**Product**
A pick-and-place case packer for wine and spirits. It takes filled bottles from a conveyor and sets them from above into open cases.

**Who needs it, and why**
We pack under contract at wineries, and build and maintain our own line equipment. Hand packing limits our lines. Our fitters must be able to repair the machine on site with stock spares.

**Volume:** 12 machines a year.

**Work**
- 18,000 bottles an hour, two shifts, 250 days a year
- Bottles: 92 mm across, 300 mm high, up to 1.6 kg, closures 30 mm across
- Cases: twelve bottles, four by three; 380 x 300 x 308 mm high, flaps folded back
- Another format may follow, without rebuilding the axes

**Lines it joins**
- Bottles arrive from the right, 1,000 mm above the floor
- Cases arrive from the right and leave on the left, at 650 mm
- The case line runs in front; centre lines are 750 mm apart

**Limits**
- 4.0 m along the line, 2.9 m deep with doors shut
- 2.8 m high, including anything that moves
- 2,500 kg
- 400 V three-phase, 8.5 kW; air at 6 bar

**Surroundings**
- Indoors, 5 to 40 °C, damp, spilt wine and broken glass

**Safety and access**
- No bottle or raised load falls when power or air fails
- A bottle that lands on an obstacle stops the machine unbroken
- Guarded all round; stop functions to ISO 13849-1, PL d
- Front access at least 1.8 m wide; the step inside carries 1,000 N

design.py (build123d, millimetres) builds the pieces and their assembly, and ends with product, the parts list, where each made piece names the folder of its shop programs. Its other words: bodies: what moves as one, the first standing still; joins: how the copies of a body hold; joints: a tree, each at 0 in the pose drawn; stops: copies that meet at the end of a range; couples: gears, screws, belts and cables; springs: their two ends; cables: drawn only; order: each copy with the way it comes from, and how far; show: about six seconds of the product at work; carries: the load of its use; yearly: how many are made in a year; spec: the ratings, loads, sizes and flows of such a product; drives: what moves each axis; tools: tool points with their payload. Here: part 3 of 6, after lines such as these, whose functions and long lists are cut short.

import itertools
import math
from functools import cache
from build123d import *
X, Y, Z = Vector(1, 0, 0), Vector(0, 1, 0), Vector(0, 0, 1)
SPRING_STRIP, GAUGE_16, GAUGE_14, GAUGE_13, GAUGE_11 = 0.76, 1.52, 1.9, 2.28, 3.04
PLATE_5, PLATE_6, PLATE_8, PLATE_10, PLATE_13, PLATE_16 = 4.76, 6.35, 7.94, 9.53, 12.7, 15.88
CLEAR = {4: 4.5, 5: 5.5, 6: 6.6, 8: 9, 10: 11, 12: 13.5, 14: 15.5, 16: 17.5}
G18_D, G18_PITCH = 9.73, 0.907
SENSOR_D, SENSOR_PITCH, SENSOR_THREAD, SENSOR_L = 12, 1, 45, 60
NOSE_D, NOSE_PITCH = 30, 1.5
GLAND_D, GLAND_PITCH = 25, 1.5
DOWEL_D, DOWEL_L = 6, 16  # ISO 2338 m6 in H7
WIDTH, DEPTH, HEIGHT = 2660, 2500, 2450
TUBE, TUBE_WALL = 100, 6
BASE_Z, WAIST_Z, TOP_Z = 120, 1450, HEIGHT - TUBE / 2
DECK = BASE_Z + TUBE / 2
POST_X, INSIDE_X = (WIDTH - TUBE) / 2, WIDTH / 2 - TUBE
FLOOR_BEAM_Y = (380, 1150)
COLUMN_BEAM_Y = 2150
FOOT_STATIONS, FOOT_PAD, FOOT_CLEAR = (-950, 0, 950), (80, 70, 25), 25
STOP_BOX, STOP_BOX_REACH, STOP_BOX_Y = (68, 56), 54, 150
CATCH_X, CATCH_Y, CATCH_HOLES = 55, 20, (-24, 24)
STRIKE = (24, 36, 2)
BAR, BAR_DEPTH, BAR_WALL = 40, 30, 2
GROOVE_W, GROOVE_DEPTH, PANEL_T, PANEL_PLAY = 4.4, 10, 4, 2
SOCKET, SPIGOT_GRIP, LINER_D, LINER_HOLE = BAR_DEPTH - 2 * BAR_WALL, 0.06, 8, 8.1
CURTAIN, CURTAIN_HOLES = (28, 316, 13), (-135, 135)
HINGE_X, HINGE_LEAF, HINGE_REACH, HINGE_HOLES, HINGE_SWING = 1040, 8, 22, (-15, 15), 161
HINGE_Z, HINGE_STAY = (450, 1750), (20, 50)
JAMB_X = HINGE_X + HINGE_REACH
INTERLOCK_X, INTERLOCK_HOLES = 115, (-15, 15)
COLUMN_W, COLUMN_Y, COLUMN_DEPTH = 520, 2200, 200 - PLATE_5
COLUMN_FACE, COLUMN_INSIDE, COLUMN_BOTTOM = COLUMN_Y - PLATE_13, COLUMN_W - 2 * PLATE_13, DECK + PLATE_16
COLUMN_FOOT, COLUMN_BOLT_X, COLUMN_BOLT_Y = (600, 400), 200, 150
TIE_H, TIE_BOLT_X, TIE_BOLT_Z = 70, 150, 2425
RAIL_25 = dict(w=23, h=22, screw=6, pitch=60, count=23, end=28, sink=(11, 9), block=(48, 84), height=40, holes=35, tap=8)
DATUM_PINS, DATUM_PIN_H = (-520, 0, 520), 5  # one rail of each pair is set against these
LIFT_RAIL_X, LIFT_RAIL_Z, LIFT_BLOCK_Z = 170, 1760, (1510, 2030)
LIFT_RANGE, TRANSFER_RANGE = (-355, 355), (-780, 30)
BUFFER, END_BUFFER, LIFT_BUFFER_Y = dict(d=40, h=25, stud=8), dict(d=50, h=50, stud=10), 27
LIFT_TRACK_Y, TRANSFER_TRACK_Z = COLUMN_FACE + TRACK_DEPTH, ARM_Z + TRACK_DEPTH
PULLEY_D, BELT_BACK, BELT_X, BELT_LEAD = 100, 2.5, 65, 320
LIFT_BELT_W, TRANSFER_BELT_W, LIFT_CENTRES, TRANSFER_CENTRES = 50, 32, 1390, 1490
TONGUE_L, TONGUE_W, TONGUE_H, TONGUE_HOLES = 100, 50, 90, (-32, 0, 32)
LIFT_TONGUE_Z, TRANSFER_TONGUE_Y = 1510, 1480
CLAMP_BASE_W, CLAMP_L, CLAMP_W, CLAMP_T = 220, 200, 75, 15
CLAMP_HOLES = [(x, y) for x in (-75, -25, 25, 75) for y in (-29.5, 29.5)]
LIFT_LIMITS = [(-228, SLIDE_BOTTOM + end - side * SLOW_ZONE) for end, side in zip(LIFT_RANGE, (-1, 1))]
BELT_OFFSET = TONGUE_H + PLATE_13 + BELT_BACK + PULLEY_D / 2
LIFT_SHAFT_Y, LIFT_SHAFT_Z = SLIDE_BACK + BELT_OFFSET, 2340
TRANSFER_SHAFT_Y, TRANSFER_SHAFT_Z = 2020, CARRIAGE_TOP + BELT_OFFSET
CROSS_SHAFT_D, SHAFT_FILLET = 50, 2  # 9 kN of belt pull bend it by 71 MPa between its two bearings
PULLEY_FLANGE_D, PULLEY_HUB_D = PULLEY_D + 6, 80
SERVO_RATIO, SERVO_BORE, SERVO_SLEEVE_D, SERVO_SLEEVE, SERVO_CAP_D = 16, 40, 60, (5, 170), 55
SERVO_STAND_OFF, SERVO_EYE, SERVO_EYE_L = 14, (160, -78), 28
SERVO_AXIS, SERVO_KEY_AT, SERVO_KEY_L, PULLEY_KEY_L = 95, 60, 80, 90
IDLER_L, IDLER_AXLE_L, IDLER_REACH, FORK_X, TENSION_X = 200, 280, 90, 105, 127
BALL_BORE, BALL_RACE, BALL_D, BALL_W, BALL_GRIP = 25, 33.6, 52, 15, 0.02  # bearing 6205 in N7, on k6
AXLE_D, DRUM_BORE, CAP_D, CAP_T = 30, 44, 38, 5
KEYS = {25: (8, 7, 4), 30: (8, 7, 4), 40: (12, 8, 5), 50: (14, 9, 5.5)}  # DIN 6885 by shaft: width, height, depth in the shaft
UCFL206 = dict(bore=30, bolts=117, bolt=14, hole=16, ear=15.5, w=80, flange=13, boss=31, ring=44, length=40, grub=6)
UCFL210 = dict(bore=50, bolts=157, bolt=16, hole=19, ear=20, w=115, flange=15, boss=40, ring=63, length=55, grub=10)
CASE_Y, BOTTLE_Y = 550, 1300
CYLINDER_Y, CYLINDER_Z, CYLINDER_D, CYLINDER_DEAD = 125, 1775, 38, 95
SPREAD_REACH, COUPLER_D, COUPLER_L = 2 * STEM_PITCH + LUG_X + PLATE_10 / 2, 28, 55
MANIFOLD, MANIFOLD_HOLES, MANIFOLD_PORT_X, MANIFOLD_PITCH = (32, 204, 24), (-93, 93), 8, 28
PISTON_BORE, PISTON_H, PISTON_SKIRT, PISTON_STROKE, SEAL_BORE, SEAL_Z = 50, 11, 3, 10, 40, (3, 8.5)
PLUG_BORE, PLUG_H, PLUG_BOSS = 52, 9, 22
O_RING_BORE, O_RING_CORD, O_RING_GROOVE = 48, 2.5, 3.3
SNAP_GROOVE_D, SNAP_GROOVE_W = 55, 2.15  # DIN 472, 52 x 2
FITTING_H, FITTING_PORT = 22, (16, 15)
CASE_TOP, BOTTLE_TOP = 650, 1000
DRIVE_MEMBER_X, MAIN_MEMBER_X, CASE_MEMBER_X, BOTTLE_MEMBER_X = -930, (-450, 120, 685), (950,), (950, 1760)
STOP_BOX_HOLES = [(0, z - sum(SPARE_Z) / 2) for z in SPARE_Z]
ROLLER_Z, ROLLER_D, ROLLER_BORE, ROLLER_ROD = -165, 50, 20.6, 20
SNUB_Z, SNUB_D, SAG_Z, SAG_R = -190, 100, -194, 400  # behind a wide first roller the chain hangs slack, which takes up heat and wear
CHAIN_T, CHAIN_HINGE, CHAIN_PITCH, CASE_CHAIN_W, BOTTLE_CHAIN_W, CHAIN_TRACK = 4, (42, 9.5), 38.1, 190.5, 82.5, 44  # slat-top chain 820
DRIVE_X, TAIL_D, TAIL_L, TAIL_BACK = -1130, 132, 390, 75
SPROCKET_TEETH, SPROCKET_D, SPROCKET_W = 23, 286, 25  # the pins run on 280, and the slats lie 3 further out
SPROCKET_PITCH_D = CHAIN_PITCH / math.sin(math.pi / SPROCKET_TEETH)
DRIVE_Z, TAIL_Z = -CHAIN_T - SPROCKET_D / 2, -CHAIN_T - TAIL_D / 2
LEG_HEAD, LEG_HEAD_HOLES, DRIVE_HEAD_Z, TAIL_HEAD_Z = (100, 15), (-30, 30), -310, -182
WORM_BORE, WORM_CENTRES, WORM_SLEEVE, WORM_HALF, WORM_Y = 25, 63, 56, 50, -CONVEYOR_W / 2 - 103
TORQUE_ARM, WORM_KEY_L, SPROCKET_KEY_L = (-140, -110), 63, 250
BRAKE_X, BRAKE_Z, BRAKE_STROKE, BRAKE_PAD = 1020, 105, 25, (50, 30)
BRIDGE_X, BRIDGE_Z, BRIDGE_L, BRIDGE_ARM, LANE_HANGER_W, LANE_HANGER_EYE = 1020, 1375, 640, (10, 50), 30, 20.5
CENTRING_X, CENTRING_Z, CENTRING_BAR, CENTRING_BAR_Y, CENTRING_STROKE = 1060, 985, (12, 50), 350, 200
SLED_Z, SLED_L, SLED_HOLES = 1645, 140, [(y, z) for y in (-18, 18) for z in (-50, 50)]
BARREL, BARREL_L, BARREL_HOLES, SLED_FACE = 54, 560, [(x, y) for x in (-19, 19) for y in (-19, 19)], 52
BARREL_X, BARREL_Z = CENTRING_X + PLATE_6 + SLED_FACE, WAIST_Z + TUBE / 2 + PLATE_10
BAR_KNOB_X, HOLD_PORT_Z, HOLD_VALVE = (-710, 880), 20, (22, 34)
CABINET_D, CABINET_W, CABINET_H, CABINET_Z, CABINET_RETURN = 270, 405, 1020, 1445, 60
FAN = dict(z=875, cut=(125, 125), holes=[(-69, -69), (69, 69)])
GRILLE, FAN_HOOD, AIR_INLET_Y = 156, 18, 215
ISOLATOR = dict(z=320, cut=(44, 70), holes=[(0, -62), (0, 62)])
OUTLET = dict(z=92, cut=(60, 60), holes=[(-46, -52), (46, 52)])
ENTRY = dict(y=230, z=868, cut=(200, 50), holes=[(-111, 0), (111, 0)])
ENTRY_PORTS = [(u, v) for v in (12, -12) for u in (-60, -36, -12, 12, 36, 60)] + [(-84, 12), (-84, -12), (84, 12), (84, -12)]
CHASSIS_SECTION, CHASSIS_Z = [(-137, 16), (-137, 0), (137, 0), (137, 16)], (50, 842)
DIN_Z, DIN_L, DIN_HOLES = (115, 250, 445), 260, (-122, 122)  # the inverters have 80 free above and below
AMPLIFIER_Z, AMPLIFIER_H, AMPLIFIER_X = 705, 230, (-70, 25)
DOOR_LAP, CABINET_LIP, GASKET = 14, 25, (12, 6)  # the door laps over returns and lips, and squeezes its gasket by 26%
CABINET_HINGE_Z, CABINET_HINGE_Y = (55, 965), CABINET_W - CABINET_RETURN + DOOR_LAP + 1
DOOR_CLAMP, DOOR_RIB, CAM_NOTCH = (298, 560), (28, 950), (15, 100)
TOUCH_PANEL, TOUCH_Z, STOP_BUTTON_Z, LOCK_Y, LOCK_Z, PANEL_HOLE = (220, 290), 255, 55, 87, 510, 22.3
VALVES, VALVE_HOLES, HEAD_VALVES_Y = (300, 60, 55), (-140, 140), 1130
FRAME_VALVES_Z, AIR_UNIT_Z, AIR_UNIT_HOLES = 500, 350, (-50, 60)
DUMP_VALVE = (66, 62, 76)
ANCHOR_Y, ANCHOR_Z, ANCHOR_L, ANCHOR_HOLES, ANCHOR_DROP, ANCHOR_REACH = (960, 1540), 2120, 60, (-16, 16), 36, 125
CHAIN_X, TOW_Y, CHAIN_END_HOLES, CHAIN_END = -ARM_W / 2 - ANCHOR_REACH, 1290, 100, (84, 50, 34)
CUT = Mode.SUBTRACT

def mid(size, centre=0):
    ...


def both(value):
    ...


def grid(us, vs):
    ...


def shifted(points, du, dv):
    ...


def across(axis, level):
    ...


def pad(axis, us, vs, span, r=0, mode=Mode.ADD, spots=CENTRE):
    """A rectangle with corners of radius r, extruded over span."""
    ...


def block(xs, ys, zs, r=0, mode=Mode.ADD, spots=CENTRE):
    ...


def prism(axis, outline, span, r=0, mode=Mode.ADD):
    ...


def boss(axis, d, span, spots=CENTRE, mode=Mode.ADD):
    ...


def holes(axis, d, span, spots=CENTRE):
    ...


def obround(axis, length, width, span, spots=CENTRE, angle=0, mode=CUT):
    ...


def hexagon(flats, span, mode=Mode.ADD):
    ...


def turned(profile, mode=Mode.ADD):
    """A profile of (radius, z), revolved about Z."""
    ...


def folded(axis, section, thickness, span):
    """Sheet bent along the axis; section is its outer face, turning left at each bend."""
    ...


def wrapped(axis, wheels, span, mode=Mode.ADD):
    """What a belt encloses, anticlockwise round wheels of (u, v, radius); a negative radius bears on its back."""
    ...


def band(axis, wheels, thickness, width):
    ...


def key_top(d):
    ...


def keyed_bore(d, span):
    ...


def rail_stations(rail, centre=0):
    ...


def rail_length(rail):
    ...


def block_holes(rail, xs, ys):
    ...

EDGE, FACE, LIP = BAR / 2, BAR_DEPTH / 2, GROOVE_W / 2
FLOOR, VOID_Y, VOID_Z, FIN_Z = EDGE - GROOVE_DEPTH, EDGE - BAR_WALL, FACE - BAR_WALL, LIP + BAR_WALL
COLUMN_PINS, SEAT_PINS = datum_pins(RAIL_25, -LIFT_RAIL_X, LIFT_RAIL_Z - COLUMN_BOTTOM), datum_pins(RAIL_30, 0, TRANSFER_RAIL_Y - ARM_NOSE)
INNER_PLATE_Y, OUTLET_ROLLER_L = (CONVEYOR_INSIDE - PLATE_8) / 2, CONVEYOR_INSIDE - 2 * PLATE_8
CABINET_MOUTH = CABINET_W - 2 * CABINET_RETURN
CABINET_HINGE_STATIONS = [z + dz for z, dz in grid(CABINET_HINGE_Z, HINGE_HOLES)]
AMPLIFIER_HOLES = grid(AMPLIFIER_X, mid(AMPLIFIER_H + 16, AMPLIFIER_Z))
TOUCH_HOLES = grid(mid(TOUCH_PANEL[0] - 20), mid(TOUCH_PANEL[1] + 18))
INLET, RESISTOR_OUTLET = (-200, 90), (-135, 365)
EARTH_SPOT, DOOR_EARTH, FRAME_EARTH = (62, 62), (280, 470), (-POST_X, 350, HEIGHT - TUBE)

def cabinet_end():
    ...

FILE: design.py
def make_cabinet_floor():
    with BuildPart() as plate:
        cabinet_end()
        holes("Z", GLAND_D, (0, PLATE_5), [INLET, RESISTOR_OUTLET])
        block(*map(mid, FAN["cut"]), (0, PLATE_5), 3, CUT, [(-CABINET_D / 2, AIR_INLET_Y)])  # air inlet
        holes("Z", CLEAR[4], (0, PLATE_5), shifted(FAN["holes"], -CABINET_D / 2, AIR_INLET_Y))
    return plate.part


def make_cabinet_lip():
    """Joins the two returns at the top and at the bottom, so that the gasket has a land all round."""
    with BuildPart() as lip:
        pad("X", mid(CABINET_MOUTH), (0, CABINET_LIP), (0, GAUGE_14))
    return lip.part


def make_hinge_packer():
    """Raises a hinge to the face of the door."""
    with BuildPart() as packer:
        pad("Y", (3, 37), mid(60), (HINGE_LEAF, HINGE_LEAF + PLATE_6), r=3)
        holes("Y", CLEAR[6], (HINGE_LEAF, HINGE_LEAF + PLATE_6), grid([HINGE_REACH], HINGE_HOLES))
    return packer.part


def make_cabinet_chassis():
    """Its face lies at z = 0, its edges turn toward +Z; X runs up the cabinet."""
    with BuildPart() as plate:
        folded("X", CHASSIS_SECTION, GAUGE_13, CHASSIS_Z)
        holes("Z", CLEAR[5], (0, GAUGE_13), grid(DIN_Z, DIN_HOLES) + [(z, u) for u, z in AMPLIFIER_HOLES])
    return plate.part


def make_door_rib():
    """Stiffens each long edge of the cabinet door; the lock's cam swings through its notch."""
    with BuildPart() as rib:
        pad("Y", (0, DOOR_RIB[0]), mid(DOOR_RIB[1]), mid(PLATE_5))
        pad("Y", both(CAM_NOTCH[0]), mid(CAM_NOTCH[1]), mid(PLATE_5), 5, CUT)
    return rib.part


def make_cabinet_door():
    span, middle = (0, GAUGE_14), CABINET_W / 2
    with BuildPart() as door:
        pad("X", mid(CABINET_MOUTH + 2 * DOOR_LAP, middle), (4, CABINET_H - 4), span, r=3)
        pad("X", *map(mid, TOUCH_PANEL), span, 2, CUT, [(middle - 12, TOUCH_Z)])
        holes("X", CLEAR[4], span, shifted(TOUCH_HOLES, middle - 12, TOUCH_Z))
        holes("X", PANEL_HOLE, span, [(middle, STOP_BUTTON_Z), (LOCK_Y, LOCK_Z)])  # IEC 60947-5-1
        holes("X", CLEAR[6], span, grid([CABINET_HINGE_Y - HINGE_REACH], CABINET_HINGE_STATIONS))
    return door.part


# ---------------------------------------------------------------- Standard parts

CAP_HEAD = {4: (7, 3), 5: (8.5, 4), 6: (10, 5), 8: (13, 6), 10: (16, 8), 12: (18, 10)}  # ISO 4762: head, key
BUTTON_HEAD = {4: (7.6, 2.5), 5: (9.5, 3), 6: (10.5, 4)}  # ISO 7380: head, key
SUNK_HEAD = 2.24  # ISO 10642: head over thread
HEXAGON = {4: (7, 2.8, 3.2), 5: (8, 3.5, 4.7), 6: (10, 4, 5.2), 8: (13, 5.3, 6.8), 10: (16, 6.4, 8.4), 12: (18, 7.5, 10.8), 14: (21, 8.8, 12.8),
           16: (24, 10, 14.8)}  # flats, ISO 4017 head, ISO 4032 nut


def cap_screw(d, length):
    with BuildPart() as screw:
        boss("Z", d, (-length, 0))
        boss("Z", CAP_HEAD[d][0], (0, d))
        hexagon(CAP_HEAD[d][1], (0.45 * d, d), CUT)
    return screw.part


def button_screw(d, length):
    r, high = BUTTON_HEAD[d][0] / 2, 0.55 * d
    with BuildPart() as screw:
        turned([(0, -length), (d / 2, -length), (d / 2, 0), (r, 0), (0.92 * r, 0.4 * high), (0.42 * r, high), (0, high)])
        hexagon(BUTTON_HEAD[d][1], (0.4 * high, high), CUT)
    return screw.part


def countersunk_screw(d, length):
    r = SUNK_HEAD * d / 2
    with BuildPart() as screw:
        turned([(0, -length), (d / 2, -length), (d / 2, d / 2 - r), (r, 0), (0, 0)])
        hexagon(BUTTON_HEAD[d][1], (-0.4 * d, 0), CUT)
    return screw.part


def hex_bolt(d, length):
    with BuildPart() as bolt:
        boss("Z", d, (-length, 0))
        hexagon(HEXAGON[d][0], (0, HEXAGON[d][1]))
    return bolt.part


def nut(d, flats, height):
    with BuildPart() as part:
        hexagon(flats, (0, height))
        holes("Z", d, (0, height))
    return part.part


def hex_nut(d):
    return nut(d, HEXAGON[d][0], HEXAGON[d][2])


def set_screw(d, length):
    with BuildPart() as screw:
        turned([(0, -length), (d / 2 - 0.6, -length), (d / 2, 0.6 - length), (d / 2, 0), (0, 0)])
        hexagon(d / 2, (-0.39 * d, 0), CUT)
    return screw.part


def threaded_rod(d, length):
    with BuildPart() as rod:
        boss("Z", d, (-length, 0))
    return rod.part


def dowel_pin(d, length):
    with BuildPart() as pin:
        boss("Z", d, (0, length))
        chamfer(pin.edges().filter_by(GeomType.CIRCLE), d / 10)
    return pin.part


def parallel_key(shaft, length):
    """As it lies in its seat, about the shaft's axis."""
    with BuildPart() as key:
        obround("X", length, KEYS[shaft][0], (shaft / 2 - KEYS[shaft][2], key_top(shaft)), angle=90, mode=Mode.ADD)
    return key.part


def ring(bore, d, span):
    with BuildPart() as part:
        boss("Z", d, span)
        holes("Z", bore, span)
    return part.part


def make_o_ring():
    with BuildPart() as seal:
        Torus((O_RING_BORE + O_RING_CORD) / 2, O_RING_CORD / 2)
    return seal.part


def make_cup_seal():
    inside, outside = SEAL_BORE / 2, PISTON_BORE / 2
    with BuildPart() as seal:
        turned([(inside, 0), (outside, 0), (outside + 0.6, 3), (outside + 0.6, 5), (outside - 1, 5), (inside + 2.5, 2), (inside + 1, 5),
                (inside - 0.4, 5), (inside - 0.4, 3)])
    return seal.part


def make_snap_ring():
    with BuildPart() as clip:
        boss("Z", SNAP_GROOVE_D, (0, 2))
        holes("Z", PLUG_BORE - 6, (0, 2))
        block((0, SNAP_GROOVE_D), mid(10), (0, 2), mode=CUT)
    return clip.part


def make_levelling_foot():
    with BuildPart() as foot:
        turned([(0, 0), (50, 0), (50, 6), (20, 16), (12, 16), (12, 130), (0, 130)])
        hexagon(30, (16, 28))
    return foot.part


def guard_joint(*ways):
    """A block with a spigot along +X and along each of the given ways of Y; its crush ribs, 0.4 proud, are an even grip here"""
    socket, depth = mid(SOCKET + SPIGOT_GRIP, SOCKET / 2 - VOID_Y), mid(SOCKET + SPIGOT_GRIP)
    with BuildPart() as joint:
        block(mid(BAR), mid(BAR), mid(BAR_DEPTH))
        block((EDGE, EDGE + BAR), socket, depth)
        for way in ways:
            block(socket, (way * EDGE, way * (EDGE + BAR)), depth)
        block((FLOOR, EDGE), (FLOOR, EDGE), mid(GROOVE_W), mode=CUT)
    return joint.part


def hinge_leaf(side):
    block((side * (HINGE_LEAF + 0.3), side * 36), (0, HINGE_LEAF), mid(60))
    holes("Y", CLEAR[6], (0, HINGE_LEAF), grid([side * HINGE_REACH], HINGE_HOLES))


def make_hinge_fixed_leaf():
    with BuildPart() as leaf:
        hinge_leaf(1)
        for span in ((-30, -12), (12, 30)):
            boss("Z", 2 * HINGE_LEAF - 0.4, span)
            block((0, 16), (0, HINGE_LEAF - 0.2), span)
        boss("Z", 8, mid(24))
    return leaf.part


def make_hinge_moving_leaf():
    with BuildPart() as leaf:
        hinge_leaf(-1)
        boss("Z", 2 * HINGE_LEAF - 0.4, mid(23.9))
        block((-16, 0), (0, HINGE_LEAF), mid(23.9))
        holes("Z", 8.1, mid(24))
    return leaf.part


def make_door_catch():
    with BuildPart() as catch:
        block(mid(66), (STRIKE[2] - CATCH_Y, 12), (0, 6), r=3)
        block(mid(34), (STRIKE[2] - CATCH_Y, 12), (6, 20), r=3)
        holes("Z", CLEAR[6], (0, 6), grid(CATCH_HOLES, [0]))
    return catch.part


def make_strike_plate():
    with BuildPart() as plate:
        block(mid(STRIKE[0]), mid(STRIKE[1]), (0, STRIKE[2]), r=3)
    return plate.part


def interlock(ys):
    with BuildPart() as case:
        block(mid(56), ys, (0, 18), r=3)
        holes("Z", 6, (0, 14), grid(INTERLOCK_HOLES, [0]))
    return case.part


def curtain_bar():
    """It stands on z = 0 and looks toward +X."""
    width, length, height = CURTAIN
    with BuildPart() as bar:
        block(mid(width), mid(length), (0, height))
        block((width / 2 - 1, width / 2), mid(length - 6), (3, height - 3), mode=CUT)
        holes("Z", 4, (0, 10), grid([0], CURTAIN_HOLES))
    return bar.part


def profile_rail(rail):
    """Along Y, standing on z = 0."""
    half, h, spots = rail["w"] / 2, rail["h"], grid([0], rail_stations(rail))
    side = [(half, 0), (half, h - 12), (half - 3, h - 9), (half, h - 6), (half, h)]
    with BuildPart() as bar:
        prism("Y", side + [(-x, z) for x, z in side[::-1]], mid(rail_length(rail)))
        holes("Z", CLEAR[rail["screw"]], (0, h), spots)
        holes("Z", rail["sink"][0], (h - rail["sink"][1], h), spots)
    return bar.part

def rail_block(rail):
    half, h, (width, length), top = rail["w"] / 2 + 0.03, rail["h"], rail["block"], rail["height"]
    side = [(half, 0), (half, h - 12), (half - 3, h - 9), (half, h - 6), (half, h + 0.03)]
    with BuildPart() as runner:
        block(mid(width), mid(length - 24), (6, top))
        block(mid(width - 2), mid(length), (6, top - 1))  # end caps with wipers
        prism("Y", side + [(-x, z) for x, z in side[::-1]], mid(length), mode=CUT)
        holes("Z", rail["screw"], (top - rail["tap"], top), block_holes(rail, [0], [0]))
    return runner.part


def buffer(d, h, stud):
    with BuildPart() as cushion:
        turned([(0, -stud - 1), (stud / 2, -stud - 1), (stud / 2, 0), (d / 2, 0), (d / 2, h - 4), (d / 2 - 4, h), (0, h)])
    return cushion.part


def timing_pulley(belt):
    half = belt / 2 + 2
    with BuildPart() as pulley:
        boss("Z", PULLEY_D, both(half))
        with PolarLocations(PULLEY_D / 2, BELT_LEAD // 10):
            Box(5, 5.5, 2 * half, mode=CUT)
        for side in both(1):
            boss("Z", PULLEY_FLANGE_D, (side * half, side * (half + 1.5)))
        boss("Z", PULLEY_HUB_D, (half, half + 17))
        keyed_bore(CROSS_SHAFT_D, both(half + 17))
        holes("X", 6, (0, PULLEY_HUB_D / 2), [(0, half + 10)])
    return pulley.part


def timing_belt(width, centres):
    """Its back as a closed loop, without the teeth and the two ends that meet in the clamp"""
    with BuildPart() as belt:
        band("Z", [(0, 0, PULLEY_D / 2), (centres, 0, PULLEY_D / 2)], BELT_BACK, width)
    return belt.part


def make_belt_clamp():
    """It grips ten teeth of each end of its belt; drawn flat"""
    with BuildPart() as plate:
        block(mid(CLAMP_L), mid(CLAMP_W), (0, CLAMP_T))
        holes("Z", CLEAR[8], (0, CLAMP_T), CLAMP_HOLES)
    return plate.part


def bearing_housing(unit):
    bolts = grid(mid(unit["bolts"]), [0])
    with BuildPart() as housing:
        wrapped("Z", [(0, 0, unit["w"] / 2), (*bolts[0], unit["ear"]), (0, 0, unit["w"] / 2), (*bolts[1], unit["ear"])], (0, unit["flange"]))
        turned([(0, 0), (unit["w"] / 2 - 1, 0), (unit["w"] / 2 - 3, unit["boss"] - 4), (unit["w"] / 2 - 7, unit["boss"]), (0, unit["boss"])])
        holes("Z", unit["ring"] + 0.06, (0, unit["boss"]))
        holes("Z", unit["hole"], (0, unit["flange"]), bolts)
    return housing.part


def grub_level(unit):
    return unit["length"] - unit["grub"] / 2 - 2


def bearing_insert(unit):
    with BuildPart() as insert:
        boss("Z", unit["ring"], (2, unit["length"]))
        holes("Z", unit["bore"], (2, unit["length"]))
        holes("X", unit["grub"], (0, unit["ring"]), [(0, grub_level(unit))])
    return insert.part


def servo_gearmotor(motor_length):
    """It hangs on its hollow shaft along Z, beside a wall at z = 0; bevel stage, planetary stage, motor, brake and encoder follow each other along X."""
    back, axis = 150 + motor_length, [(0, SERVO_AXIS)]
    with BuildPart() as case:
        block(mid(130), mid(130), (SERVO_STAND_OFF, SERVO_SLEEVE[1] - 5), r=14)
        wrapped("Z", [(0, 0, 58), (*SERVO_EYE, 22)], (SERVO_STAND_OFF, SERVO_STAND_OFF + 8))  # torque arm
        boss("Z", 32, (0, SERVO_EYE_L), [SERVO_EYE])  # rubber bush
        boss("X", 116, (65, 135), axis)
        pad("X", mid(130), mid(130), (135, 150), 10, spots=axis)
        pad("X", mid(124), mid(124), (150, back - 50), 24, spots=axis)
        pad("X", mid(130), mid(130), (back - 50, back), 20, spots=axis)
        boss("X", 90, (back, back + 30), axis)
        boss("Z", 28, (SERVO_AXIS + 60, SERVO_AXIS + 95), grid([back - 25], both(24)))  # M23 sockets for power and encoder
        holes("Z", SERVO_SLEEVE_D + 0.06, SERVO_SLEEVE)
        holes("Z", 12.2, (0, SERVO_EYE_L), [SERVO_EYE])
    return case.part


def hollow_output(d, bore, span, relief=0.5):
    with BuildPart() as shaft:
        boss("Z", d, span)
        keyed_bore(bore, span)
        turned([(0, span[0]), (bore / 2 + relief, span[0]), (0, span[0] + bore / 2 + relief)], CUT)
    return shaft.part


def make_worm_gearmotor():
    """Size 63 worm box about its hollow shaft along Y, with an IEC 80 B5 motor toward +X."""
    axis = [(0, -WORM_CENTRES)]
    with BuildPart() as case:
        pad("Y", mid(144), (-102, 72), both(WORM_HALF), r=16)
        boss("Y", 80, both(WORM_HALF + 3))
        wrapped("Y", [(0, 0, 45), (*TORQUE_ARM, 18)], (WORM_HALF - 6, WORM_HALF))
        boss("X", 90, (72, 100), axis)
        boss("X", 200, (100, 124), axis)
        boss("X", 138, (124, 305), axis)
        with BuildSketch(across("X", 145)), Locations(axis), PolarLocations(72, 20):
            Rectangle(16, 4)
        extrude(amount=160)
        pad("X", mid(164), mid(164), (305, 425), 55, spots=axis)
        fillet(case.faces().sort_by(Axis.X)[-1].edges(), 12)
        pad("X", mid(7), mid(90), (421, 425), mode=CUT, spots=grid(range(-48, 49, 12), [-WORM_CENTRES]))  # fan grille
        block((150, 240), mid(86), (0, 46), r=8)  # terminal box
        holes("Y", 40.06, both(WORM_SLEEVE))
        holes("Y", CLEAR[10], both(WORM_HALF), [TORQUE_ARM])
    return case.part


def make_chain_sprocket():
    with BuildPart() as wheel:
        boss("Z", SPROCKET_D, mid(SPROCKET_W))
        with PolarLocations(SPROCKET_PITCH_D / 2, SPROCKET_TEETH):
            Hole(6.5)
        boss("Z", 60, (0, 30))
        keyed_bore(UCFL206["bore"], both(30))
        holes("X", 6, (0, 30), [(0, 22)])
        with PolarLocations(85, 6):
            Hole(28)
    return wheel.part


def slat_chain(width, end):
    """One band; its hinges are two unbroken ribs, between which the teeth run"""
    tail, (hinge_w, hinge_h), slack = end - TAIL_BACK, CHAIN_HINGE, (DRIVE_MEMBER_X, MAIN_MEMBER_X[0])
    wheels = [(tail, TAIL_Z, TAIL_D / 2), (DRIVE_X, DRIVE_Z, SPROCKET_D / 2), (slack[0], SNUB_Z, -SNUB_D / 2),
              (sum(slack) / 2, SAG_Z + SAG_R, SAG_R), (slack[1], ROLLER_Z, -ROLLER_D / 2)]

    def inside(depth):
        return [(x, z, r + CHAIN_T * (r > 0) - depth) for x, z, r in wheels]

    with BuildPart() as chain:
        band("Y", wheels, CHAIN_T, width)
        wrapped("Y", inside(CHAIN_T - 1), mid(hinge_w))
        wrapped("Y", inside(CHAIN_T + hinge_h), mid(hinge_w), CUT)
        wrapped("Y", inside(CHAIN_T), mid(SPROCKET_W + 1), CUT)
        gaps = [DRIVE_X + k * CHAIN_PITCH for k in range(1, int((tail - DRIVE_X) / CHAIN_PITCH))]
        pad("Y", mid(1.8), (-2, 1), mid(width), mode=CUT, spots=grid(gaps, [0]))
    return chain.part


def make_outlet_roller_axle():
    with BuildPart() as shaft:
        boss("Z", 12, mid(OUTLET_ROLLER_L))
        for side in both(1):
            holes("Z", 8, (side * OUTLET_ROLLER_L / 2, side * (OUTLET_ROLLER_L / 2 - 15)))
    return shaft.part


def make_case_brake_pad():
    r, length = BRAKE_PAD[0] / 2, BRAKE_PAD[1]
    with BuildPart() as shoe:
        turned([(0, 0), (r, 0), (r, length - 5), (r - 5, length), (0, length)])
        holes("Z", 10, (0, 23))
    return shoe.part


def cylinder_barrel(stroke):
    """Mounting face at z = 0, nose toward +Z, ports on +X."""
    length = CYLINDER_DEAD + stroke
    with BuildPart() as barrel:
        boss("Z", CYLINDER_D, (-length, 0))
        boss("Z", NOSE_D, (0, 20))
        boss("X", 12, (0, 30), grid([0], (-15, 15 - length)))
        holes("Z", 32.06, (-50 - stroke, -30))
        holes("Z", 12.06, (-30, 20))
    return barrel.part


def cylinder_rod(stroke, reach):
    with BuildPart() as rod:
        boss("Z", 32, (-50 - stroke, -30 - stroke))
        boss("Z", 12, (-30 - stroke, reach))
        boss("Z", 10, (reach, reach + 20))
    return rod.part


def make_rod_coupler():
    """Its stud floats 1 mm and 4 degrees each way; drawn as one solid"""
    with BuildPart() as coupler:
        hexagon(19, (0, 20))
        boss("Z", COUPLER_D, (20, COUPLER_L - 6))
        hexagon(19, (COUPLER_L - 6, COUPLER_L))
        boss("Z", 10, (COUPLER_L, COUPLER_L + 20))
        holes("Z", 10, (0, 23))
    return coupler.part


SLED_LOW = SLED_Z - SLED_L / 2 - BARREL_Z


def make_centring_cylinder():
    """Rodless; its carriage runs on the -X side between the end caps."""
    with BuildPart() as barrel:
        block(mid(BARREL), mid(BARREL), (0, BARREL_L), r=4)
        prism("Z", [(-20, -10), (-20, 10), (-38, 18), (-38, -18)], (0, BARREL_L))
        for span in ((0, SLED_LOW), (SLED_LOW + SLED_L + CENTRING_STROKE, BARREL_L)):
            block((-44, -20), mid(BARREL - 8), span)
        holes("Z", 6, (0, 14), BARREL_HOLES)
        holes("X", G18_D, (BARREL / 2 - 9, BARREL / 2), [(0, HOLD_PORT_Z)])
    return barrel.part


def make_centring_sled():
    with BuildPart() as sled:
        block((-SLED_FACE, -BARREL / 2 - 1), mid(BARREL), mid(SLED_L))
        prism("Z", [(-20, -10.05), (-20, 10.05), (-38.05, 18.07), (-38.05, -18.07)], mid(SLED_L), mode=CUT)
        holes("X", 6, (-SLED_FACE, 12 - SLED_FACE), SLED_HOLES)
    return sled.part


def make_holding_valve():
    """Screwed into the lifting port: the air stays under the piston until the lowering line is under pressure."""
    with BuildPart() as valve:
        boss("Z", G18_D, (-7, 0))
        hexagon(14, (0, 6))
        block(mid(HOLD_VALVE[0]), mid(HOLD_VALVE[0]), (6, HOLD_VALVE[1]), r=4)
    return valve.part


def make_tube_fitting():
    """An elbow with its port toward +X, so that the tube keeps out of the light beam."""
    reach, level = FITTING_PORT
    with BuildPart() as fitting:
        boss("Z", G18_D, (-7, 0))
        hexagon(17, (0, 8))
        block(mid(14), mid(14), (8, FITTING_H), r=3)
        boss("X", 12, (0, reach), [(0, level)])
        holes("Z", 6, (-7, level + 3))
        holes("X", 5, (0, reach), [(0, level)])
    return fitting.part


MANIFOLD_PORTS = grid(both(MANIFOLD_PORT_X), [(k - 2.5) * MANIFOLD_PITCH for k in range(6)])


def make_manifold():
    with BuildPart() as manifold:
        block(mid(MANIFOLD[0]), mid(MANIFOLD[1]), (0, MANIFOLD[2]))
        block(mid(22), mid(6 * MANIFOLD_PITCH), (6, 14), mode=CUT)
        holes("Z", 6, (14, MANIFOLD[2]), MANIFOLD_PORTS)
        holes("Z", 8, (14, MANIFOLD[2]))
        holes("Z", CLEAR[5], (0, MANIFOLD[2]), grid([0], MANIFOLD_HOLES))
    return manifold.part


VALVE_PITCH, VALVE_COUNT = 18, 14
VALVE_PORT_X = [(k - (VALVE_COUNT - 1) / 2) * VALVE_PITCH for k in range(VALVE_COUNT)]


def make_valve_terminal():
    """Mounting face at z = 0, working ports toward +Y."""
    length, width, height = VALVES
    with BuildPart() as terminal:
        block(mid(length), mid(width), (0, 28), r=3)
        block(mid(VALVE_PITCH - 2), mid(width - 6), (28, height), spots=grid(VALVE_PORT_X, [0]))
        holes("Z", CLEAR[6], (0, 28), grid(VALVE_HOLES, [0]))
    return terminal.part


def air_wall_plate():
    pad("X", mid(50), (AIR_UNIT_HOLES[0] - 12, AIR_UNIT_HOLES[1] + 12), (0, 4), r=4)
    holes("X", CLEAR[6], (0, 4), grid([0], AIR_UNIT_HOLES))


def make_air_service_unit():
    """Wall plate at x = 0; shut-off valve, filter regulator and pressure switch in a row along Y."""
    with BuildPart() as unit:
        air_wall_plate()
        block((4, 24), mid(40), mid(40))
        block((24, 84), mid(170), mid(60), r=8)
        boss("Z", 48, (-120, -30), grid([54], both(45)))
        boss("Z", 40, (30, 75), grid([54], both(45)))
    return unit.part


def make_dump_valve():
    """Wall plate at x = 0, ports toward +Y; two pilot coils and the silencer stand on its front."""
    depth, width, height = DUMP_VALVE
    with BuildPart() as valve:
        air_wall_plate()
        block((4, depth), mid(width), mid(height), r=5)
        block((depth, depth + 30), mid(24), (0, 36), spots=grid([0], both(13)))
        boss("X", 30, (depth, depth + 45), [(0, -20)])
    return valve.part


def make_chain_end():
    """End link of an energy chain, open along Y, with its strain relief."""
    width, length, height = CHAIN_END
    with BuildPart() as link:
        block(mid(CHAIN_END_HOLES + 16), mid(length), (0, 4))
        block(mid(width), mid(length), (4, height))
        block(mid(width - 8), mid(length), (4, height - 3), mode=CUT)
        holes("Z", CLEAR[6], (0, 4), grid(mid(CHAIN_END_HOLES), [0]))
    return link.part


def make_sensor():
    """M12 barrel; it looks toward -Z."""
    with BuildPart() as sensor:
        boss("Z", SENSOR_D, (0, SENSOR_THREAD))
        boss("Z", 15, (SENSOR_THREAD, SENSOR_L))
    return sensor.part


def star_knob(d, size, stud):
    with BuildPart() as knob:
        boss("Z", d, (2 * size, 4 * size))
        with Locations((0, 0, 4 * size)), PolarLocations(0.6 * d, 6):
            Hole(round(d / 5))
        boss("Z", 2 * size + 6, (0, 2 * size))
        boss("Z", size, (-stud, 0))
    return knob.part


def make_clamp_lever():
    with BuildPart() as lever:
        turned([(0, -50), (5, -50), (5, 0), (11, 0), (12, 30), (9, 34), (0, 34)])
        prism("Y", [(0, 18), (95, 44), (95, 54), (0, 32)], mid(14))
    return lever.part


def make_short_clamp_lever():
    with BuildPart() as lever:
        turned([(0, -12), (4, -12), (4, 0), (9, 0), (10, 26), (7, 30), (0, 30)])
        prism("Y", [(0, 16), (65, 34), (65, 42), (0, 28)], mid(12))
    return lever.part


# Cabinet gear stands on z = 0, with Y up

def wall_fitting(fitting, size, flange, inside, r):
    block(mid(size[0]), mid(size[1]), (0, flange), r)
    block(mid(fitting["cut"][0] - 1), mid(fitting["cut"][1] - 1), (-inside, 0), 2)
    holes("Z", CLEAR[4], (0, flange), fitting["holes"])


def louvred_grille(hood, inside):
    wall_fitting(FAN, (GRILLE, GRILLE), hood, inside, 5)
    block(mid(120), mid(7), (hood - 4, hood), mode=CUT, spots=grid([0], range(-40, 61, 12)))
    block(mid(120), mid(120), (2, hood - 4), mode=CUT)
    holes("Z", 112, (-inside, 2))


def make_filter_fan():
    with BuildPart() as fan:
        louvred_grille(FAN_HOOD, 55)
        holes("Z", 9, (8, FAN_HOOD), FAN["holes"])
    return fan.part


def make_inlet_filter():
    with BuildPart() as grille:
        louvred_grille(8, 16)
    return grille.part


def make_door_gasket():
    """On the back of the door, at its free thickness."""
    (width, thickness), inner = GASKET, (CABINET_MOUTH + 2, CABINET_H - 2 * CABINET_LIP + 10)
    with BuildPart() as gasket:
        pad("X", *[mid(size + 2 * width) for size in inner], (0, thickness))
        pad("X", *map(mid, inner), (0, thickness), mode=CUT)
    return gasket.part


def make_isolator():
    with BuildPart() as switch:
        wall_fitting(ISOLATOR, (70, 140), 8, 60, 14)
        block(mid(62), mid(108), (8, 34), r=18)
        fillet(switch.faces().sort_by(Axis.Z)[-1].edges(), 8)
        boss("Z", 34, (34, 42), [(0, -26)])
        block(mid(8), mid(32, -26), (42, 52))
    return switch.part


def make_service_socket():
    with BuildPart() as socket:
        wall_fitting(OUTLET, (108, 120), 8, 35, 6)
        prism("X", [(-44, 8), (48, 8), (44, 26), (-28, 62), (-44, 40)], mid(78), r=3)
    return socket.part


def make_cable_entry():
    with BuildPart() as entry:
        wall_fitting(ENTRY, (240, 66), 8, 1.5, 6)
        holes("Z", 16, (-1.5, 8), ENTRY_PORTS)
    return entry.part


def make_touch_panel():
    with BuildPart() as panel:
        wall_fitting(dict(cut=TOUCH_PANEL, holes=TOUCH_HOLES), (TOUCH_PANEL[0] + 14, TOUCH_PANEL[1] + 34), 8, 45, 8)
        block(mid(185), mid(246), (7, 8), mode=CUT)
    return panel.part


def make_stop_button():
    with BuildPart() as button:
        turned([(0, -45), (11, -45), (11, 0), (15, 0), (15, 14), (20, 16), (20, 26), (12, 31), (0, 31)])
    return button.part


def make_stop_box():
    size, depth = STOP_BOX
    with BuildPart() as box:
        block((-14, STOP_BOX_REACH), mid(size), (0, 4), r=6)
        block(mid(size, STOP_BOX_REACH), mid(size), (0, depth), r=6)
        holes("Z", 22, (8, depth), [(STOP_BOX_REACH, 0)])
        holes("Z", CLEAR[8], (0, 4), STOP_BOX_HOLES)
    return box.part


def make_lock_housing():
    with BuildPart() as housing:
        turned([(6.05, -12), (11, -12), (11, 0), (14, 0), (12, 12), (9.5, 12), (9.5, 4), (6.05, 4)])
    return housing.part


def make_lock_spindle():
    with BuildPart() as spindle:
        boss("Z", 12, (-12.2, 4.1))
        boss("Z", 18, (4.1, 6))
        boss("Z", 5, (6, 12))  # for a double-bit key, DIN 43668
        block(mid(11), mid(2), (6, 10))
        holes("Z", 6, (-12.2, 0))
    return spindle.part


def make_lock_cam():
    """Its tongue rides up the back of the return on a ramp, and draws the door onto the gasket."""
    tongue = -PLATE_6 - GAUGE_14
    with BuildPart() as cam:
        prism("Y", [(-10, -15.2), (24, -15.2), (24, tongue), (21, tongue), (21, -12.2), (-10, -12.2)], mid(18))
        prism("X", [(-9, tongue - 3), (9, tongue - 3), (9, tongue - 2), (3, tongue), (-3, tongue), (-9, tongue - 2)], (24, 42))
        prism("Y", [(33, tongue), (42, tongue - 2), (42, tongue)], mid(18), mode=CUT)
        holes("Z", CLEAR[6], (-15.2, -12.2))
    return cam.part


def make_supply_gland():
    with BuildPart() as gland:
        boss("Z", GLAND_D, (-8, 0))
        hexagon(30, (0, 22))
        holes("Z", 16, (-8, 22))
    return gland.part


def make_earth_stud():
    with BuildPart() as post:
        boss("Z", 6, (0, 18))
        boss("Z", 20, (0, 6))
        block(mid(44), mid(10), (6, 7.5), r=4)  # ring lugs
        hexagon(10, (7.5, 13))
    return post.part


def make_cable_clamp():
    with BuildPart() as clamp:
        block(mid(26), mid(26), (0, 3), r=3)
        block(mid(12), mid(10), (3, 23))
        block(mid(12), mid(6), (4, 21), mode=CUT)
    return clamp.part


def make_top_hat_rail():
    """EN 60715, 35 x 7.5"""
    half = [(13.5, 0), (13.5, 6.5), (17.5, 6.5), (17.5, 7.5), (12.5, 7.5), (12.5, 1)]
    with BuildPart() as rail:
        prism("X", half + [(-y, z) for y, z in half[::-1]], mid(DIN_L))
        holes("Z", CLEAR[5], (0, 1), grid(DIN_HOLES, [0]))
    return rail.part


def rail_device(width, height, depth):
    """A unit that clips over the top-hat rail, with a terminal step above and below."""
    with BuildPart() as unit:
        block(mid(width), mid(height), (4.5, depth - 22))
        block(mid(width), mid(height - 36), (depth - 22, depth))
        block(mid(width), mid(35), (6.5, 7.5), mode=CUT)
        block(mid(width), mid(34), (4.5, 6.5), mode=CUT)
    return unit.part


def chassis_device(width, depth):
    with BuildPart() as unit:
        block(mid(width), mid(AMPLIFIER_H + 32), (0, 3))
        block(mid(width), mid(AMPLIFIER_H), (3, depth))
        block(mid(width - 16), mid(4), (depth - 3, depth), mode=CUT, spots=grid([0], range(-90, 0, 12)))
        holes("Z", CLEAR[5], (0, 3), grid([0], mid(AMPLIFIER_H + 16)))
    return unit.part


# ---------------------------------------------------------------- Putting it together
# Screws and nuts on drives and on what moves are fitted with medium thread locker

PLACES, BODIES, JOINS = {}, {"frame": []}, []
JOINTS, STOPS, COUPLES, DRIVES, SPRINGS = [], [], [], [], []


def at(x=0, y=0, z=0, up=Z, along=None):
    """Where a piece's origin lies, and the ways of its Z and X."""
    return Location(Plane((x, y, z), x_dir=along, z_dir=up))


def join(kind, these, those):
    """Pairs two lists of copies; a single copy is joined to each of the other list."""
    JOINS.extend([these[k % len(these)], those[k % len(those)], kind] for k in range(max(len(these), len(those))))


def last(piece):
    return f"{piece}-{len(PLACES[piece])}"


class Bench:
    """A sub-assembly in coordinates of its own: its copies, and the steps that put them together."""

    def __init__(self, body="frame", base=Location()):
        self.body, self.base, self.steps = body, base, []

    def aside(self, place=Location(), body=None):
        return type(self)(body or self.body, self.base * place)

    def within(self, place=Location(), body=None):
        bench = self.aside(place, body)
        bench.steps = self.steps
        return bench

    def point(self, *xyz):
        return [round(v, 4) for v in (self.base * Pos(*xyz)).position]

    def way(self, vector):
        return [round(v, 6) for v in (self.base * Pos(vector)).position - self.base.position]

    def add(self, piece, places, body=None):
        known = PLACES.setdefault(piece, [])
        names = [f"{piece}-{len(known) + k + 1}" for k in range(len(places))]
        known += [self.base * place for place in places]
        BODIES.setdefault(body or self.body, []).extend(names)
        return names

    def step(self, names, *moves):
        """moves: the way out, from the place."""
        if len(moves) == 1:
            self.steps.append({"put": names, "from": self.way(moves[0].normalized()), "travel": round(moves[0].length)})
        else:
            self.steps.append({"put": names, "path": [self.way(move) for move in moves]} if moves else {"put": names})
        return list(names)

    def put(self, piece, places, *moves, body=None):
        return self.step(self.add(piece, places, body), *moves)

    def unit(self, fixed, moving, place, body, *moves):
        return self.step(self.add(fixed, [place]) + self.add(moving, [place], body), *moves)

    def wind(self, piece, places):
        names = self.add(piece, places)
        self.steps += [{"put": [name], "in_place": "threaded"} for name in names]
        return names

    def screws(self, piece, points, way, body=None, room=25):
        length = int(piece.rpartition("x")[2])
        return self.put(piece, [at(*point, up=way) for point in points], way * (length + room), body=body)

    def liners(self, points, way, body=None):
        """Sleeves through a guard profile, from its face at the points."""
        self.put("Profile sleeve", [at(*point, up=way) for point in points], way * (BAR_DEPTH + 25), body=body)
        return points

    def nuts(self, size, points, way, body=None):
        return self.put(f"Nut M{size}", [at(*point, up=way) for point in points], way * 22, body=body)

    def dowels(self, tips, way, seats):
        """Pressed into the seats until their outer ends stand at the tips."""
        places = [at(*tip, up=-way) for tip in tips]
        join("press", self.put(f"Dowel pin {DOWEL_D}x{DOWEL_L}", places, way * (DOWEL_L + 4)), seats)

    def mount(self, name, bench, *moves):
        self.steps.append({"group": name, "steps": bench.steps})
        self.step(["@" + name], *moves)

    def joint(self, name, kind, moves, point, axis, **more):
        JOINTS.append({"name": name, "type": kind, "on": self.body, "moves": moves, "at": self.point(*point), "axis": self.way(axis), **more})


def stop(joint, value, *between):
    STOPS.append({"joint": joint, "at": value, "between": list(between)})


def air_drive(bench, name, body, point, axis, stroke, cylinder, newtons, speed):
    bench.joint(name, "slide", body, point, axis, range=[0, stroke])
    DRIVES.append({"joint": name, "by": cylinder, "rated": newtons, "peak": newtons, "speed": speed})


CORNERS = [at(POST_X, TUBE / 2), at(POST_X, DEPTH - TUBE / 2, along=Y), at(-POST_X, DEPTH - TUBE / 2, along=-X), at(-POST_X, TUBE / 2, along=-Y)]
FRONT, RIGHT, REAR, LEFT = at(0, TUBE / 2), at(POST_X, DEPTH / 2, along=Y), at(0, DEPTH - TUBE / 2, along=-X), at(-POST_X, DEPTH / 2, along=-Y)


def weld_frame(b):
    """TIG welded in a jig."""
    base, waist, top = Pos(0, 0, BASE_Z), Pos(0, 0, WAIST_Z), Pos(0, 0, TOP_Z)
    front = b.put("Base front beam", [base * FRONT])
    sides = b.put("Base side beam", [base * LEFT, base * RIGHT], Z * 150)
    rear = b.put("Base rear beam", [base * REAR], Z * 150)
    floor = [b.put(piece, [at(0, y, BASE_Z)], Z * 150) for piece, y in zip(("Tread beam", "Floor beam", "Column beam"), (*FLOOR_BEAM_Y, COLUMN_BEAM_Y))]
    for beam in [front, rear, *floor]:
        join("weld", beam, sides)
    posts = b.put("Post", [Pos(0, 0, DECK) * corner for corner in CORNERS], Z * 50)
    join("weld", posts, front + rear + rear + front)
    for side, post in ((-1, posts[-1]), (1, posts[0])):
        join("weld", b.put("Hinge stay", [at(side * JAMB_X, HINGE_STAY[0] / 2, z, along=X * side) for z in HINGE_Z], -X * side * 30), [post])
    waists = b.put("Left waist beam", [waist * LEFT], -X * 150) + b.put("Right waist beam", [waist * RIGHT], X * 150)
    join("weld", posts, [waists[1], waists[1], waists[0], waists[0]])
    ends = b.put("Top front beam", [top * FRONT], Z * 50) + b.put("Top rear beam", [top * REAR], Z * 50)
    join("weld", posts, ends + ends[::-1])
    join("weld", b.put("Top left beam", [top * LEFT], Z * 150), ends)
    join("weld", b.put("Earth stud", [at(*FRAME_EARTH, -Z, Y)], -Z * 20), [last("Top left beam")])
    join("weld", b.put("Top right beam", [top * RIGHT], Z * 150), ends)
    join("weld", b.put("Corner plate", [Pos(0, 0, HEIGHT) * corner for corner in CORNERS], Z * 20), ends + ends[::-1])
    for beam, y in ((floor[-1], COLUMN_BEAM_Y), (rear, DEPTH - TUBE / 2)):
        join("weld", b.put("Crush sleeve", [at(x, y, BASE_Z) for x in both(COLUMN_BOLT_X)], Z * 120), beam)
    join("weld", b.put("Crush sleeve", [at(x, DEPTH - TUBE / 2, TIE_BOLT_Z, Y) for x in both(TIE_BOLT_X)], Y * 120), ends[1:])
    for side, beam, waist_beam, end, head_z in zip(both(1), sides, waists, ("drive", "tail"), (DRIVE_HEAD_Z, TAIL_HEAD_Z)):
        join("weld", b.put("Foot pad", [at(side * POST_X, DEPTH / 2 + y, DECK - TUBE - FOOT_PAD[2], along=Y) for y in FOOT_STATIONS], -Z * 30), [beam])
        for line, y, level in (("Case", CASE_Y, CASE_TOP), ("Bottle", BOTTLE_Y, BOTTLE_TOP)):
            leg = b.put(f"{line} {end} leg", [at(side * POST_X, y, DECK)], X * side * 150)
            join("weld", leg, [beam] + b.put("Leg head", [at(side * POST_X, y, level + head_z)], X * side * 150))
        arms = [at(side * BRIDGE_X, y, BRIDGE_Z, along=X * side) for y in mid(BRIDGE_L + BRIDGE_ARM[0], BOTTLE_Y)]
        join("weld", b.put("Bridge arm", arms, -Z * 60), [waist_beam])
        join("weld", b.put("Barrel shelf", [at(side * BARREL_X, CASE_Y, BARREL_Z - PLATE_10, along=X * side)], Z * 60), [waist_beam])
    feet, spots = b.aside(at(0, DEPTH / 2)), grid(both(POST_X), FOOT_STATIONS)
    feet.put("Levelling foot", [at(*spot) for spot in spots])
    feet.put("Foot nut", [at(*spot, DECK - TUBE - FOOT_PAD[2], -Z) for spot in spots], Z * 110)
    b.mount("feet", feet, -Z * 100)


LIFT_AXIS, TRANSFER_AXIS = at(0, LIFT_SHAFT_Y, LIFT_SHAFT_Z, X, -Z), at(0, TRANSFER_SHAFT_Y, TRANSFER_SHAFT_Z, -X, -Y)


def weld_forks(b, centres, rib):
    join("weld", b.put("Idler fork", [at(centres, 0, z) for z in (FORK_X, -FORK_X - PLATE_10)], -X * 50), rib)


def fit_column(machine):
    b = machine.aside()
    ledges = [LIFT_TONGUE_Z + end + side * (TONGUE_L / 2 + END_BUFFER["h"]) for end, side in zip(LIFT_RANGE, both(1))]
    face = b.put("Column face", [at(0, COLUMN_FACE, COLUMN_BOTTOM)])
    join("weld", b.put("Column ledge", [at(0, COLUMN_Y, z) for z in (ledges[0] - PLATE_13, ledges[1])], Y * 50), face)
    shelf = b.put("Column shelf", [at(0, COLUMN_Y, LIFT_SHAFT_Z - LIFT_CENTRES - IDLER_REACH)], Y * 50)
    weld_forks(b.within(LIFT_AXIS), LIFT_CENTRES, shelf)
    sides = b.put("Column bearing side", [at(-COLUMN_W / 2, COLUMN_Y, COLUMN_BOTTOM)], -X * 50)
    sides += b.put("Column motor side", [at(COLUMN_INSIDE / 2, COLUMN_Y, COLUMN_BOTTOM)], X * 50)
    foot_y = COLUMN_BEAM_Y + COLUMN_BOLT_Y
    for plate in (face, shelf, b.put("Column tie", [at(0, COLUMN_Y + COLUMN_DEPTH, HEIGHT)], Y * 50), b.put("Column foot", [at(0, foot_y, DECK)], -Z * 50)):
        join("weld", plate, sides)
    machine.mount("column", b, -Y * 150, Z * 2400)
    spots = grid(both(COLUMN_BOLT_X), mid(2 * COLUMN_BOLT_Y, foot_y))
    for row in (spots[::2], spots[1::2]):
        machine.screws("Cap screw M12x130", [(x, y, COLUMN_BOTTOM) for x, y in row], Z)
    machine.nuts(12, [(x, y, DECK - TUBE) for x, y in spots], -Z)
    machine.put("Tie shim", [at(0, COLUMN_Y + COLUMN_DEPTH, TIE_BOLT_Z)], Z * 60)
    machine.put("Tie nut plate", [at(0, COLUMN_Y + COLUMN_DEPTH - 2 * PLATE_13, TIE_BOLT_Z)], Z * 60)
    machine.screws("Cap screw M12x130", [(x, DEPTH, TIE_BOLT_Z) for x in both(TIE_BOLT_X)], Y)
    machine.dowels([(x, LIFT_TRACK_Y - DATUM_PIN_H, COLUMN_BOTTOM + z) for x, z in COLUMN_PINS], -Y, face)
    machine.put("Lift rail", [at(x, LIFT_TRACK_Y, LIFT_RAIL_Z, -Y, X) for x in both(LIFT_RAIL_X)], -Y * 50)
    seat = LIFT_TRACK_Y - RAIL_25["h"] + RAIL_25["sink"][1]
    machine.screws("Cap screw M6x25", [(x, seat, z) for x, z in grid(both(LIFT_RAIL_X), rail_stations(RAIL_25, LIFT_RAIL_Z))], -Y)
    machine.put("Sensor", [at(x, COLUMN_Y - SENSOR_THREAD, z, Y) for x, z in LIFT_LIMITS], Y * 60)
    machine.put("Sensor nut", [at(x, COLUMN_FACE, z, -Y) for x, z in LIFT_LIMITS], -Y * 45)
    return [machine.put("End buffer", [at(0, COLUMN_Y + LIFT_BUFFER_Y, z, way)], way * 20)[0] for z, way in zip(ledges, (Z, -Z))]


def fit_roller(bench, name, kind, length, place, *moves):
    """A drum on two ball bearings and a fixed axle."""
    b = bench.aside(place)
    shaft = b.put(f"{kind} axle", [at()])
    rings = b.unit("Bearing inner ring", "Bearing outer ring", at(0, 0, length / 2 - BALL_W), name, Z * 70)
    roller = b.put(f"{kind} drum", [at()], -Z * (length + 60), body=name)
    rings += b.unit("Bearing inner ring", "Bearing outer ring", at(0, 0, -length / 2), name, -Z * 70)
    join("press", rings, shaft + roller)
    b.joint(name, "hinge", name, (0, 0, 0), Z)
    bench.mount(name, b, *moves)
    return roller[0]


def lock_insert(b, unit, body):
    b.put(f"Set screw M{unit['grub']}x8", [at(unit["bore"] / 2 + 8, 0, grub_level(unit), X)], X * 12, body=body)


def cap_shaft(b, z, body, cap="Shaft cap"):
    b.put(cap, [at(0, 0, z)], Z * 20, body=body)
    b.screws("Cap screw M10x25", [(0, 0, z + CAP_T)], Z, body)


def fit_belt_drive(b, axis, half, wall, belt_w, centres):
    """The cross shaft lies along Z with its gearmotor at +Z, the idler toward +X, and the clamped run of the belts toward -Y."""
    body, name = f"{axis} shaft", axis.capitalize()
    idler = fit_roller(b, f"{axis} idler", "Idler", IDLER_L, at(centres), -X * 50, Y * 250)
    b.nuts(10, [(centres + IDLER_REACH, 0, z) for z in both(TENSION_X)], -X)  # they lock the tension screws
    b.screws("Hex bolt M10x120", [(centres + IDLER_REACH + PLATE_10, 0, z) for z in both(TENSION_X)], X)
    near, far, bolts = b.within(at(0, 0, half - wall, -Z, X)), b.within(at(0, 0, -half, -Z, X)), mid(UCFL210["bolts"])
    way_out = (X * 130, -Y * 250)
    near.unit("Flange bearing 50", "Bearing insert 50", at(), body, Z * 30, *way_out)
    near.screws("Hex bolt M16x45", [(x, 0, -wall) for x in bolts], -Z)
    near.put("Nut M16", [at(x, 0, UCFL210["flange"]) for x in bolts], Z * 45, *way_out)
    shaft = b.aside(body=body)
    shaft.put(f"{name} shaft", [at()])
    shaft.put("Pulley key", [at(0, 0, z) for z in both(BELT_X)], X * 20)
    pulleys = []
    for side in both(1):
        pulleys += shaft.put(f"{name} pulley", [at(0, 0, side * BELT_X, Z * side, X)], Z * side * 450)
        shaft.screws("Set screw M6x12", [(key_top(CROSS_SHAFT_D) + 12, 0, side * (BELT_X + belt_w / 2 + 12))], X)
    shaft.put("Servo key", [at(0, 0, half + SERVO_KEY_AT)], X * 20)
    b.mount(body, shaft, -Z * (2 * half + 200))
    far.unit("Flange bearing 50", "Bearing insert 50", at(), body, Z * 70)
    far.put("Hex bolt M16x45", [at(x, 0, UCFL210["flange"]) for x in bolts], Z * 95, *way_out)
    far.put("Nut M16", [at(x, 0, -wall, -Z) for x in bolts], -Z * 25, -Y * 42, *way_out)
    for seat in (near, far):
        lock_insert(seat, UCFL210, body)
    motor = b.unit(f"{name} gearmotor", f"{name} gearmotor output", at(0, 0, half), body, Z * 190)
    b.screws("Cap screw M12x55", [(*SERVO_EYE, half + SERVO_EYE_L)], Z)
    b.nuts(12, [(*SERVO_EYE, half - wall)], -Z)
    cap_shaft(b, half + SERVO_SLEEVE[1], body, "Gearbox cap")
    b.joint(body, "hinge", body, (0, 0, 0), Z)
    return motor, pulleys, idler

def clamp_belts(b, axis, station, body, pulleys, idler):
    slide = b.within(at(station, -BELT_OFFSET, 0, Y, X), body)
    tongue = slide.put("Tongue", [at()], Z * 300)
    slide.put("Clamp base", [at(0, 0, TONGUE_H)], Z * 220)
    slide.screws("Cap screw M12x120", [(x, 0, -PLATE_16) for x in TONGUE_HOLES], -Z)
    belts = b.wind(f"{axis.capitalize()} belt", [at(0, 0, z) for z in both(BELT_X)])
    level = TONGUE_H + PLATE_13 + BELT_BACK
    clamps = [slide.put("Belt clamp", [at(0, side * BELT_X, level)], Z * 30, Y * side * 85, Z * 200)[0] for side in both(1)]
    slide.screws("Cap screw M8x30", [(x, y + centre, level + CLAMP_T) for centre in both(BELT_X) for x, y in CLAMP_HOLES], Z)
    COUPLES.append({"follows": f"{axis} shaft", "drive": axis, "ratio": -360 / BELT_LEAD, "between": [pulleys[0], clamps[0]], "belt": belts[0]})
    COUPLES.append({"follows": f"{axis} idler", "drive": f"{axis} shaft", "between": [idler, pulleys[1]], "belt": belts[1]})
    return tongue[0]


def belt_newtons(motor_torque):
    """Through the reducer at 95%."""
    return round(motor_torque * SERVO_RATIO * 0.95 * 2000 * math.pi / BELT_LEAD, -1)


def fit_chain_end(b):
    b.put("Chain end", [at()], Z * 20)
    b.screws("Cap screw M6x16", [(x, 0, 4) for x in mid(CHAIN_END_HOLES)], Z)


ANCHOR_TOP = ANCHOR_Z - ANCHOR_DROP + GAUGE_11
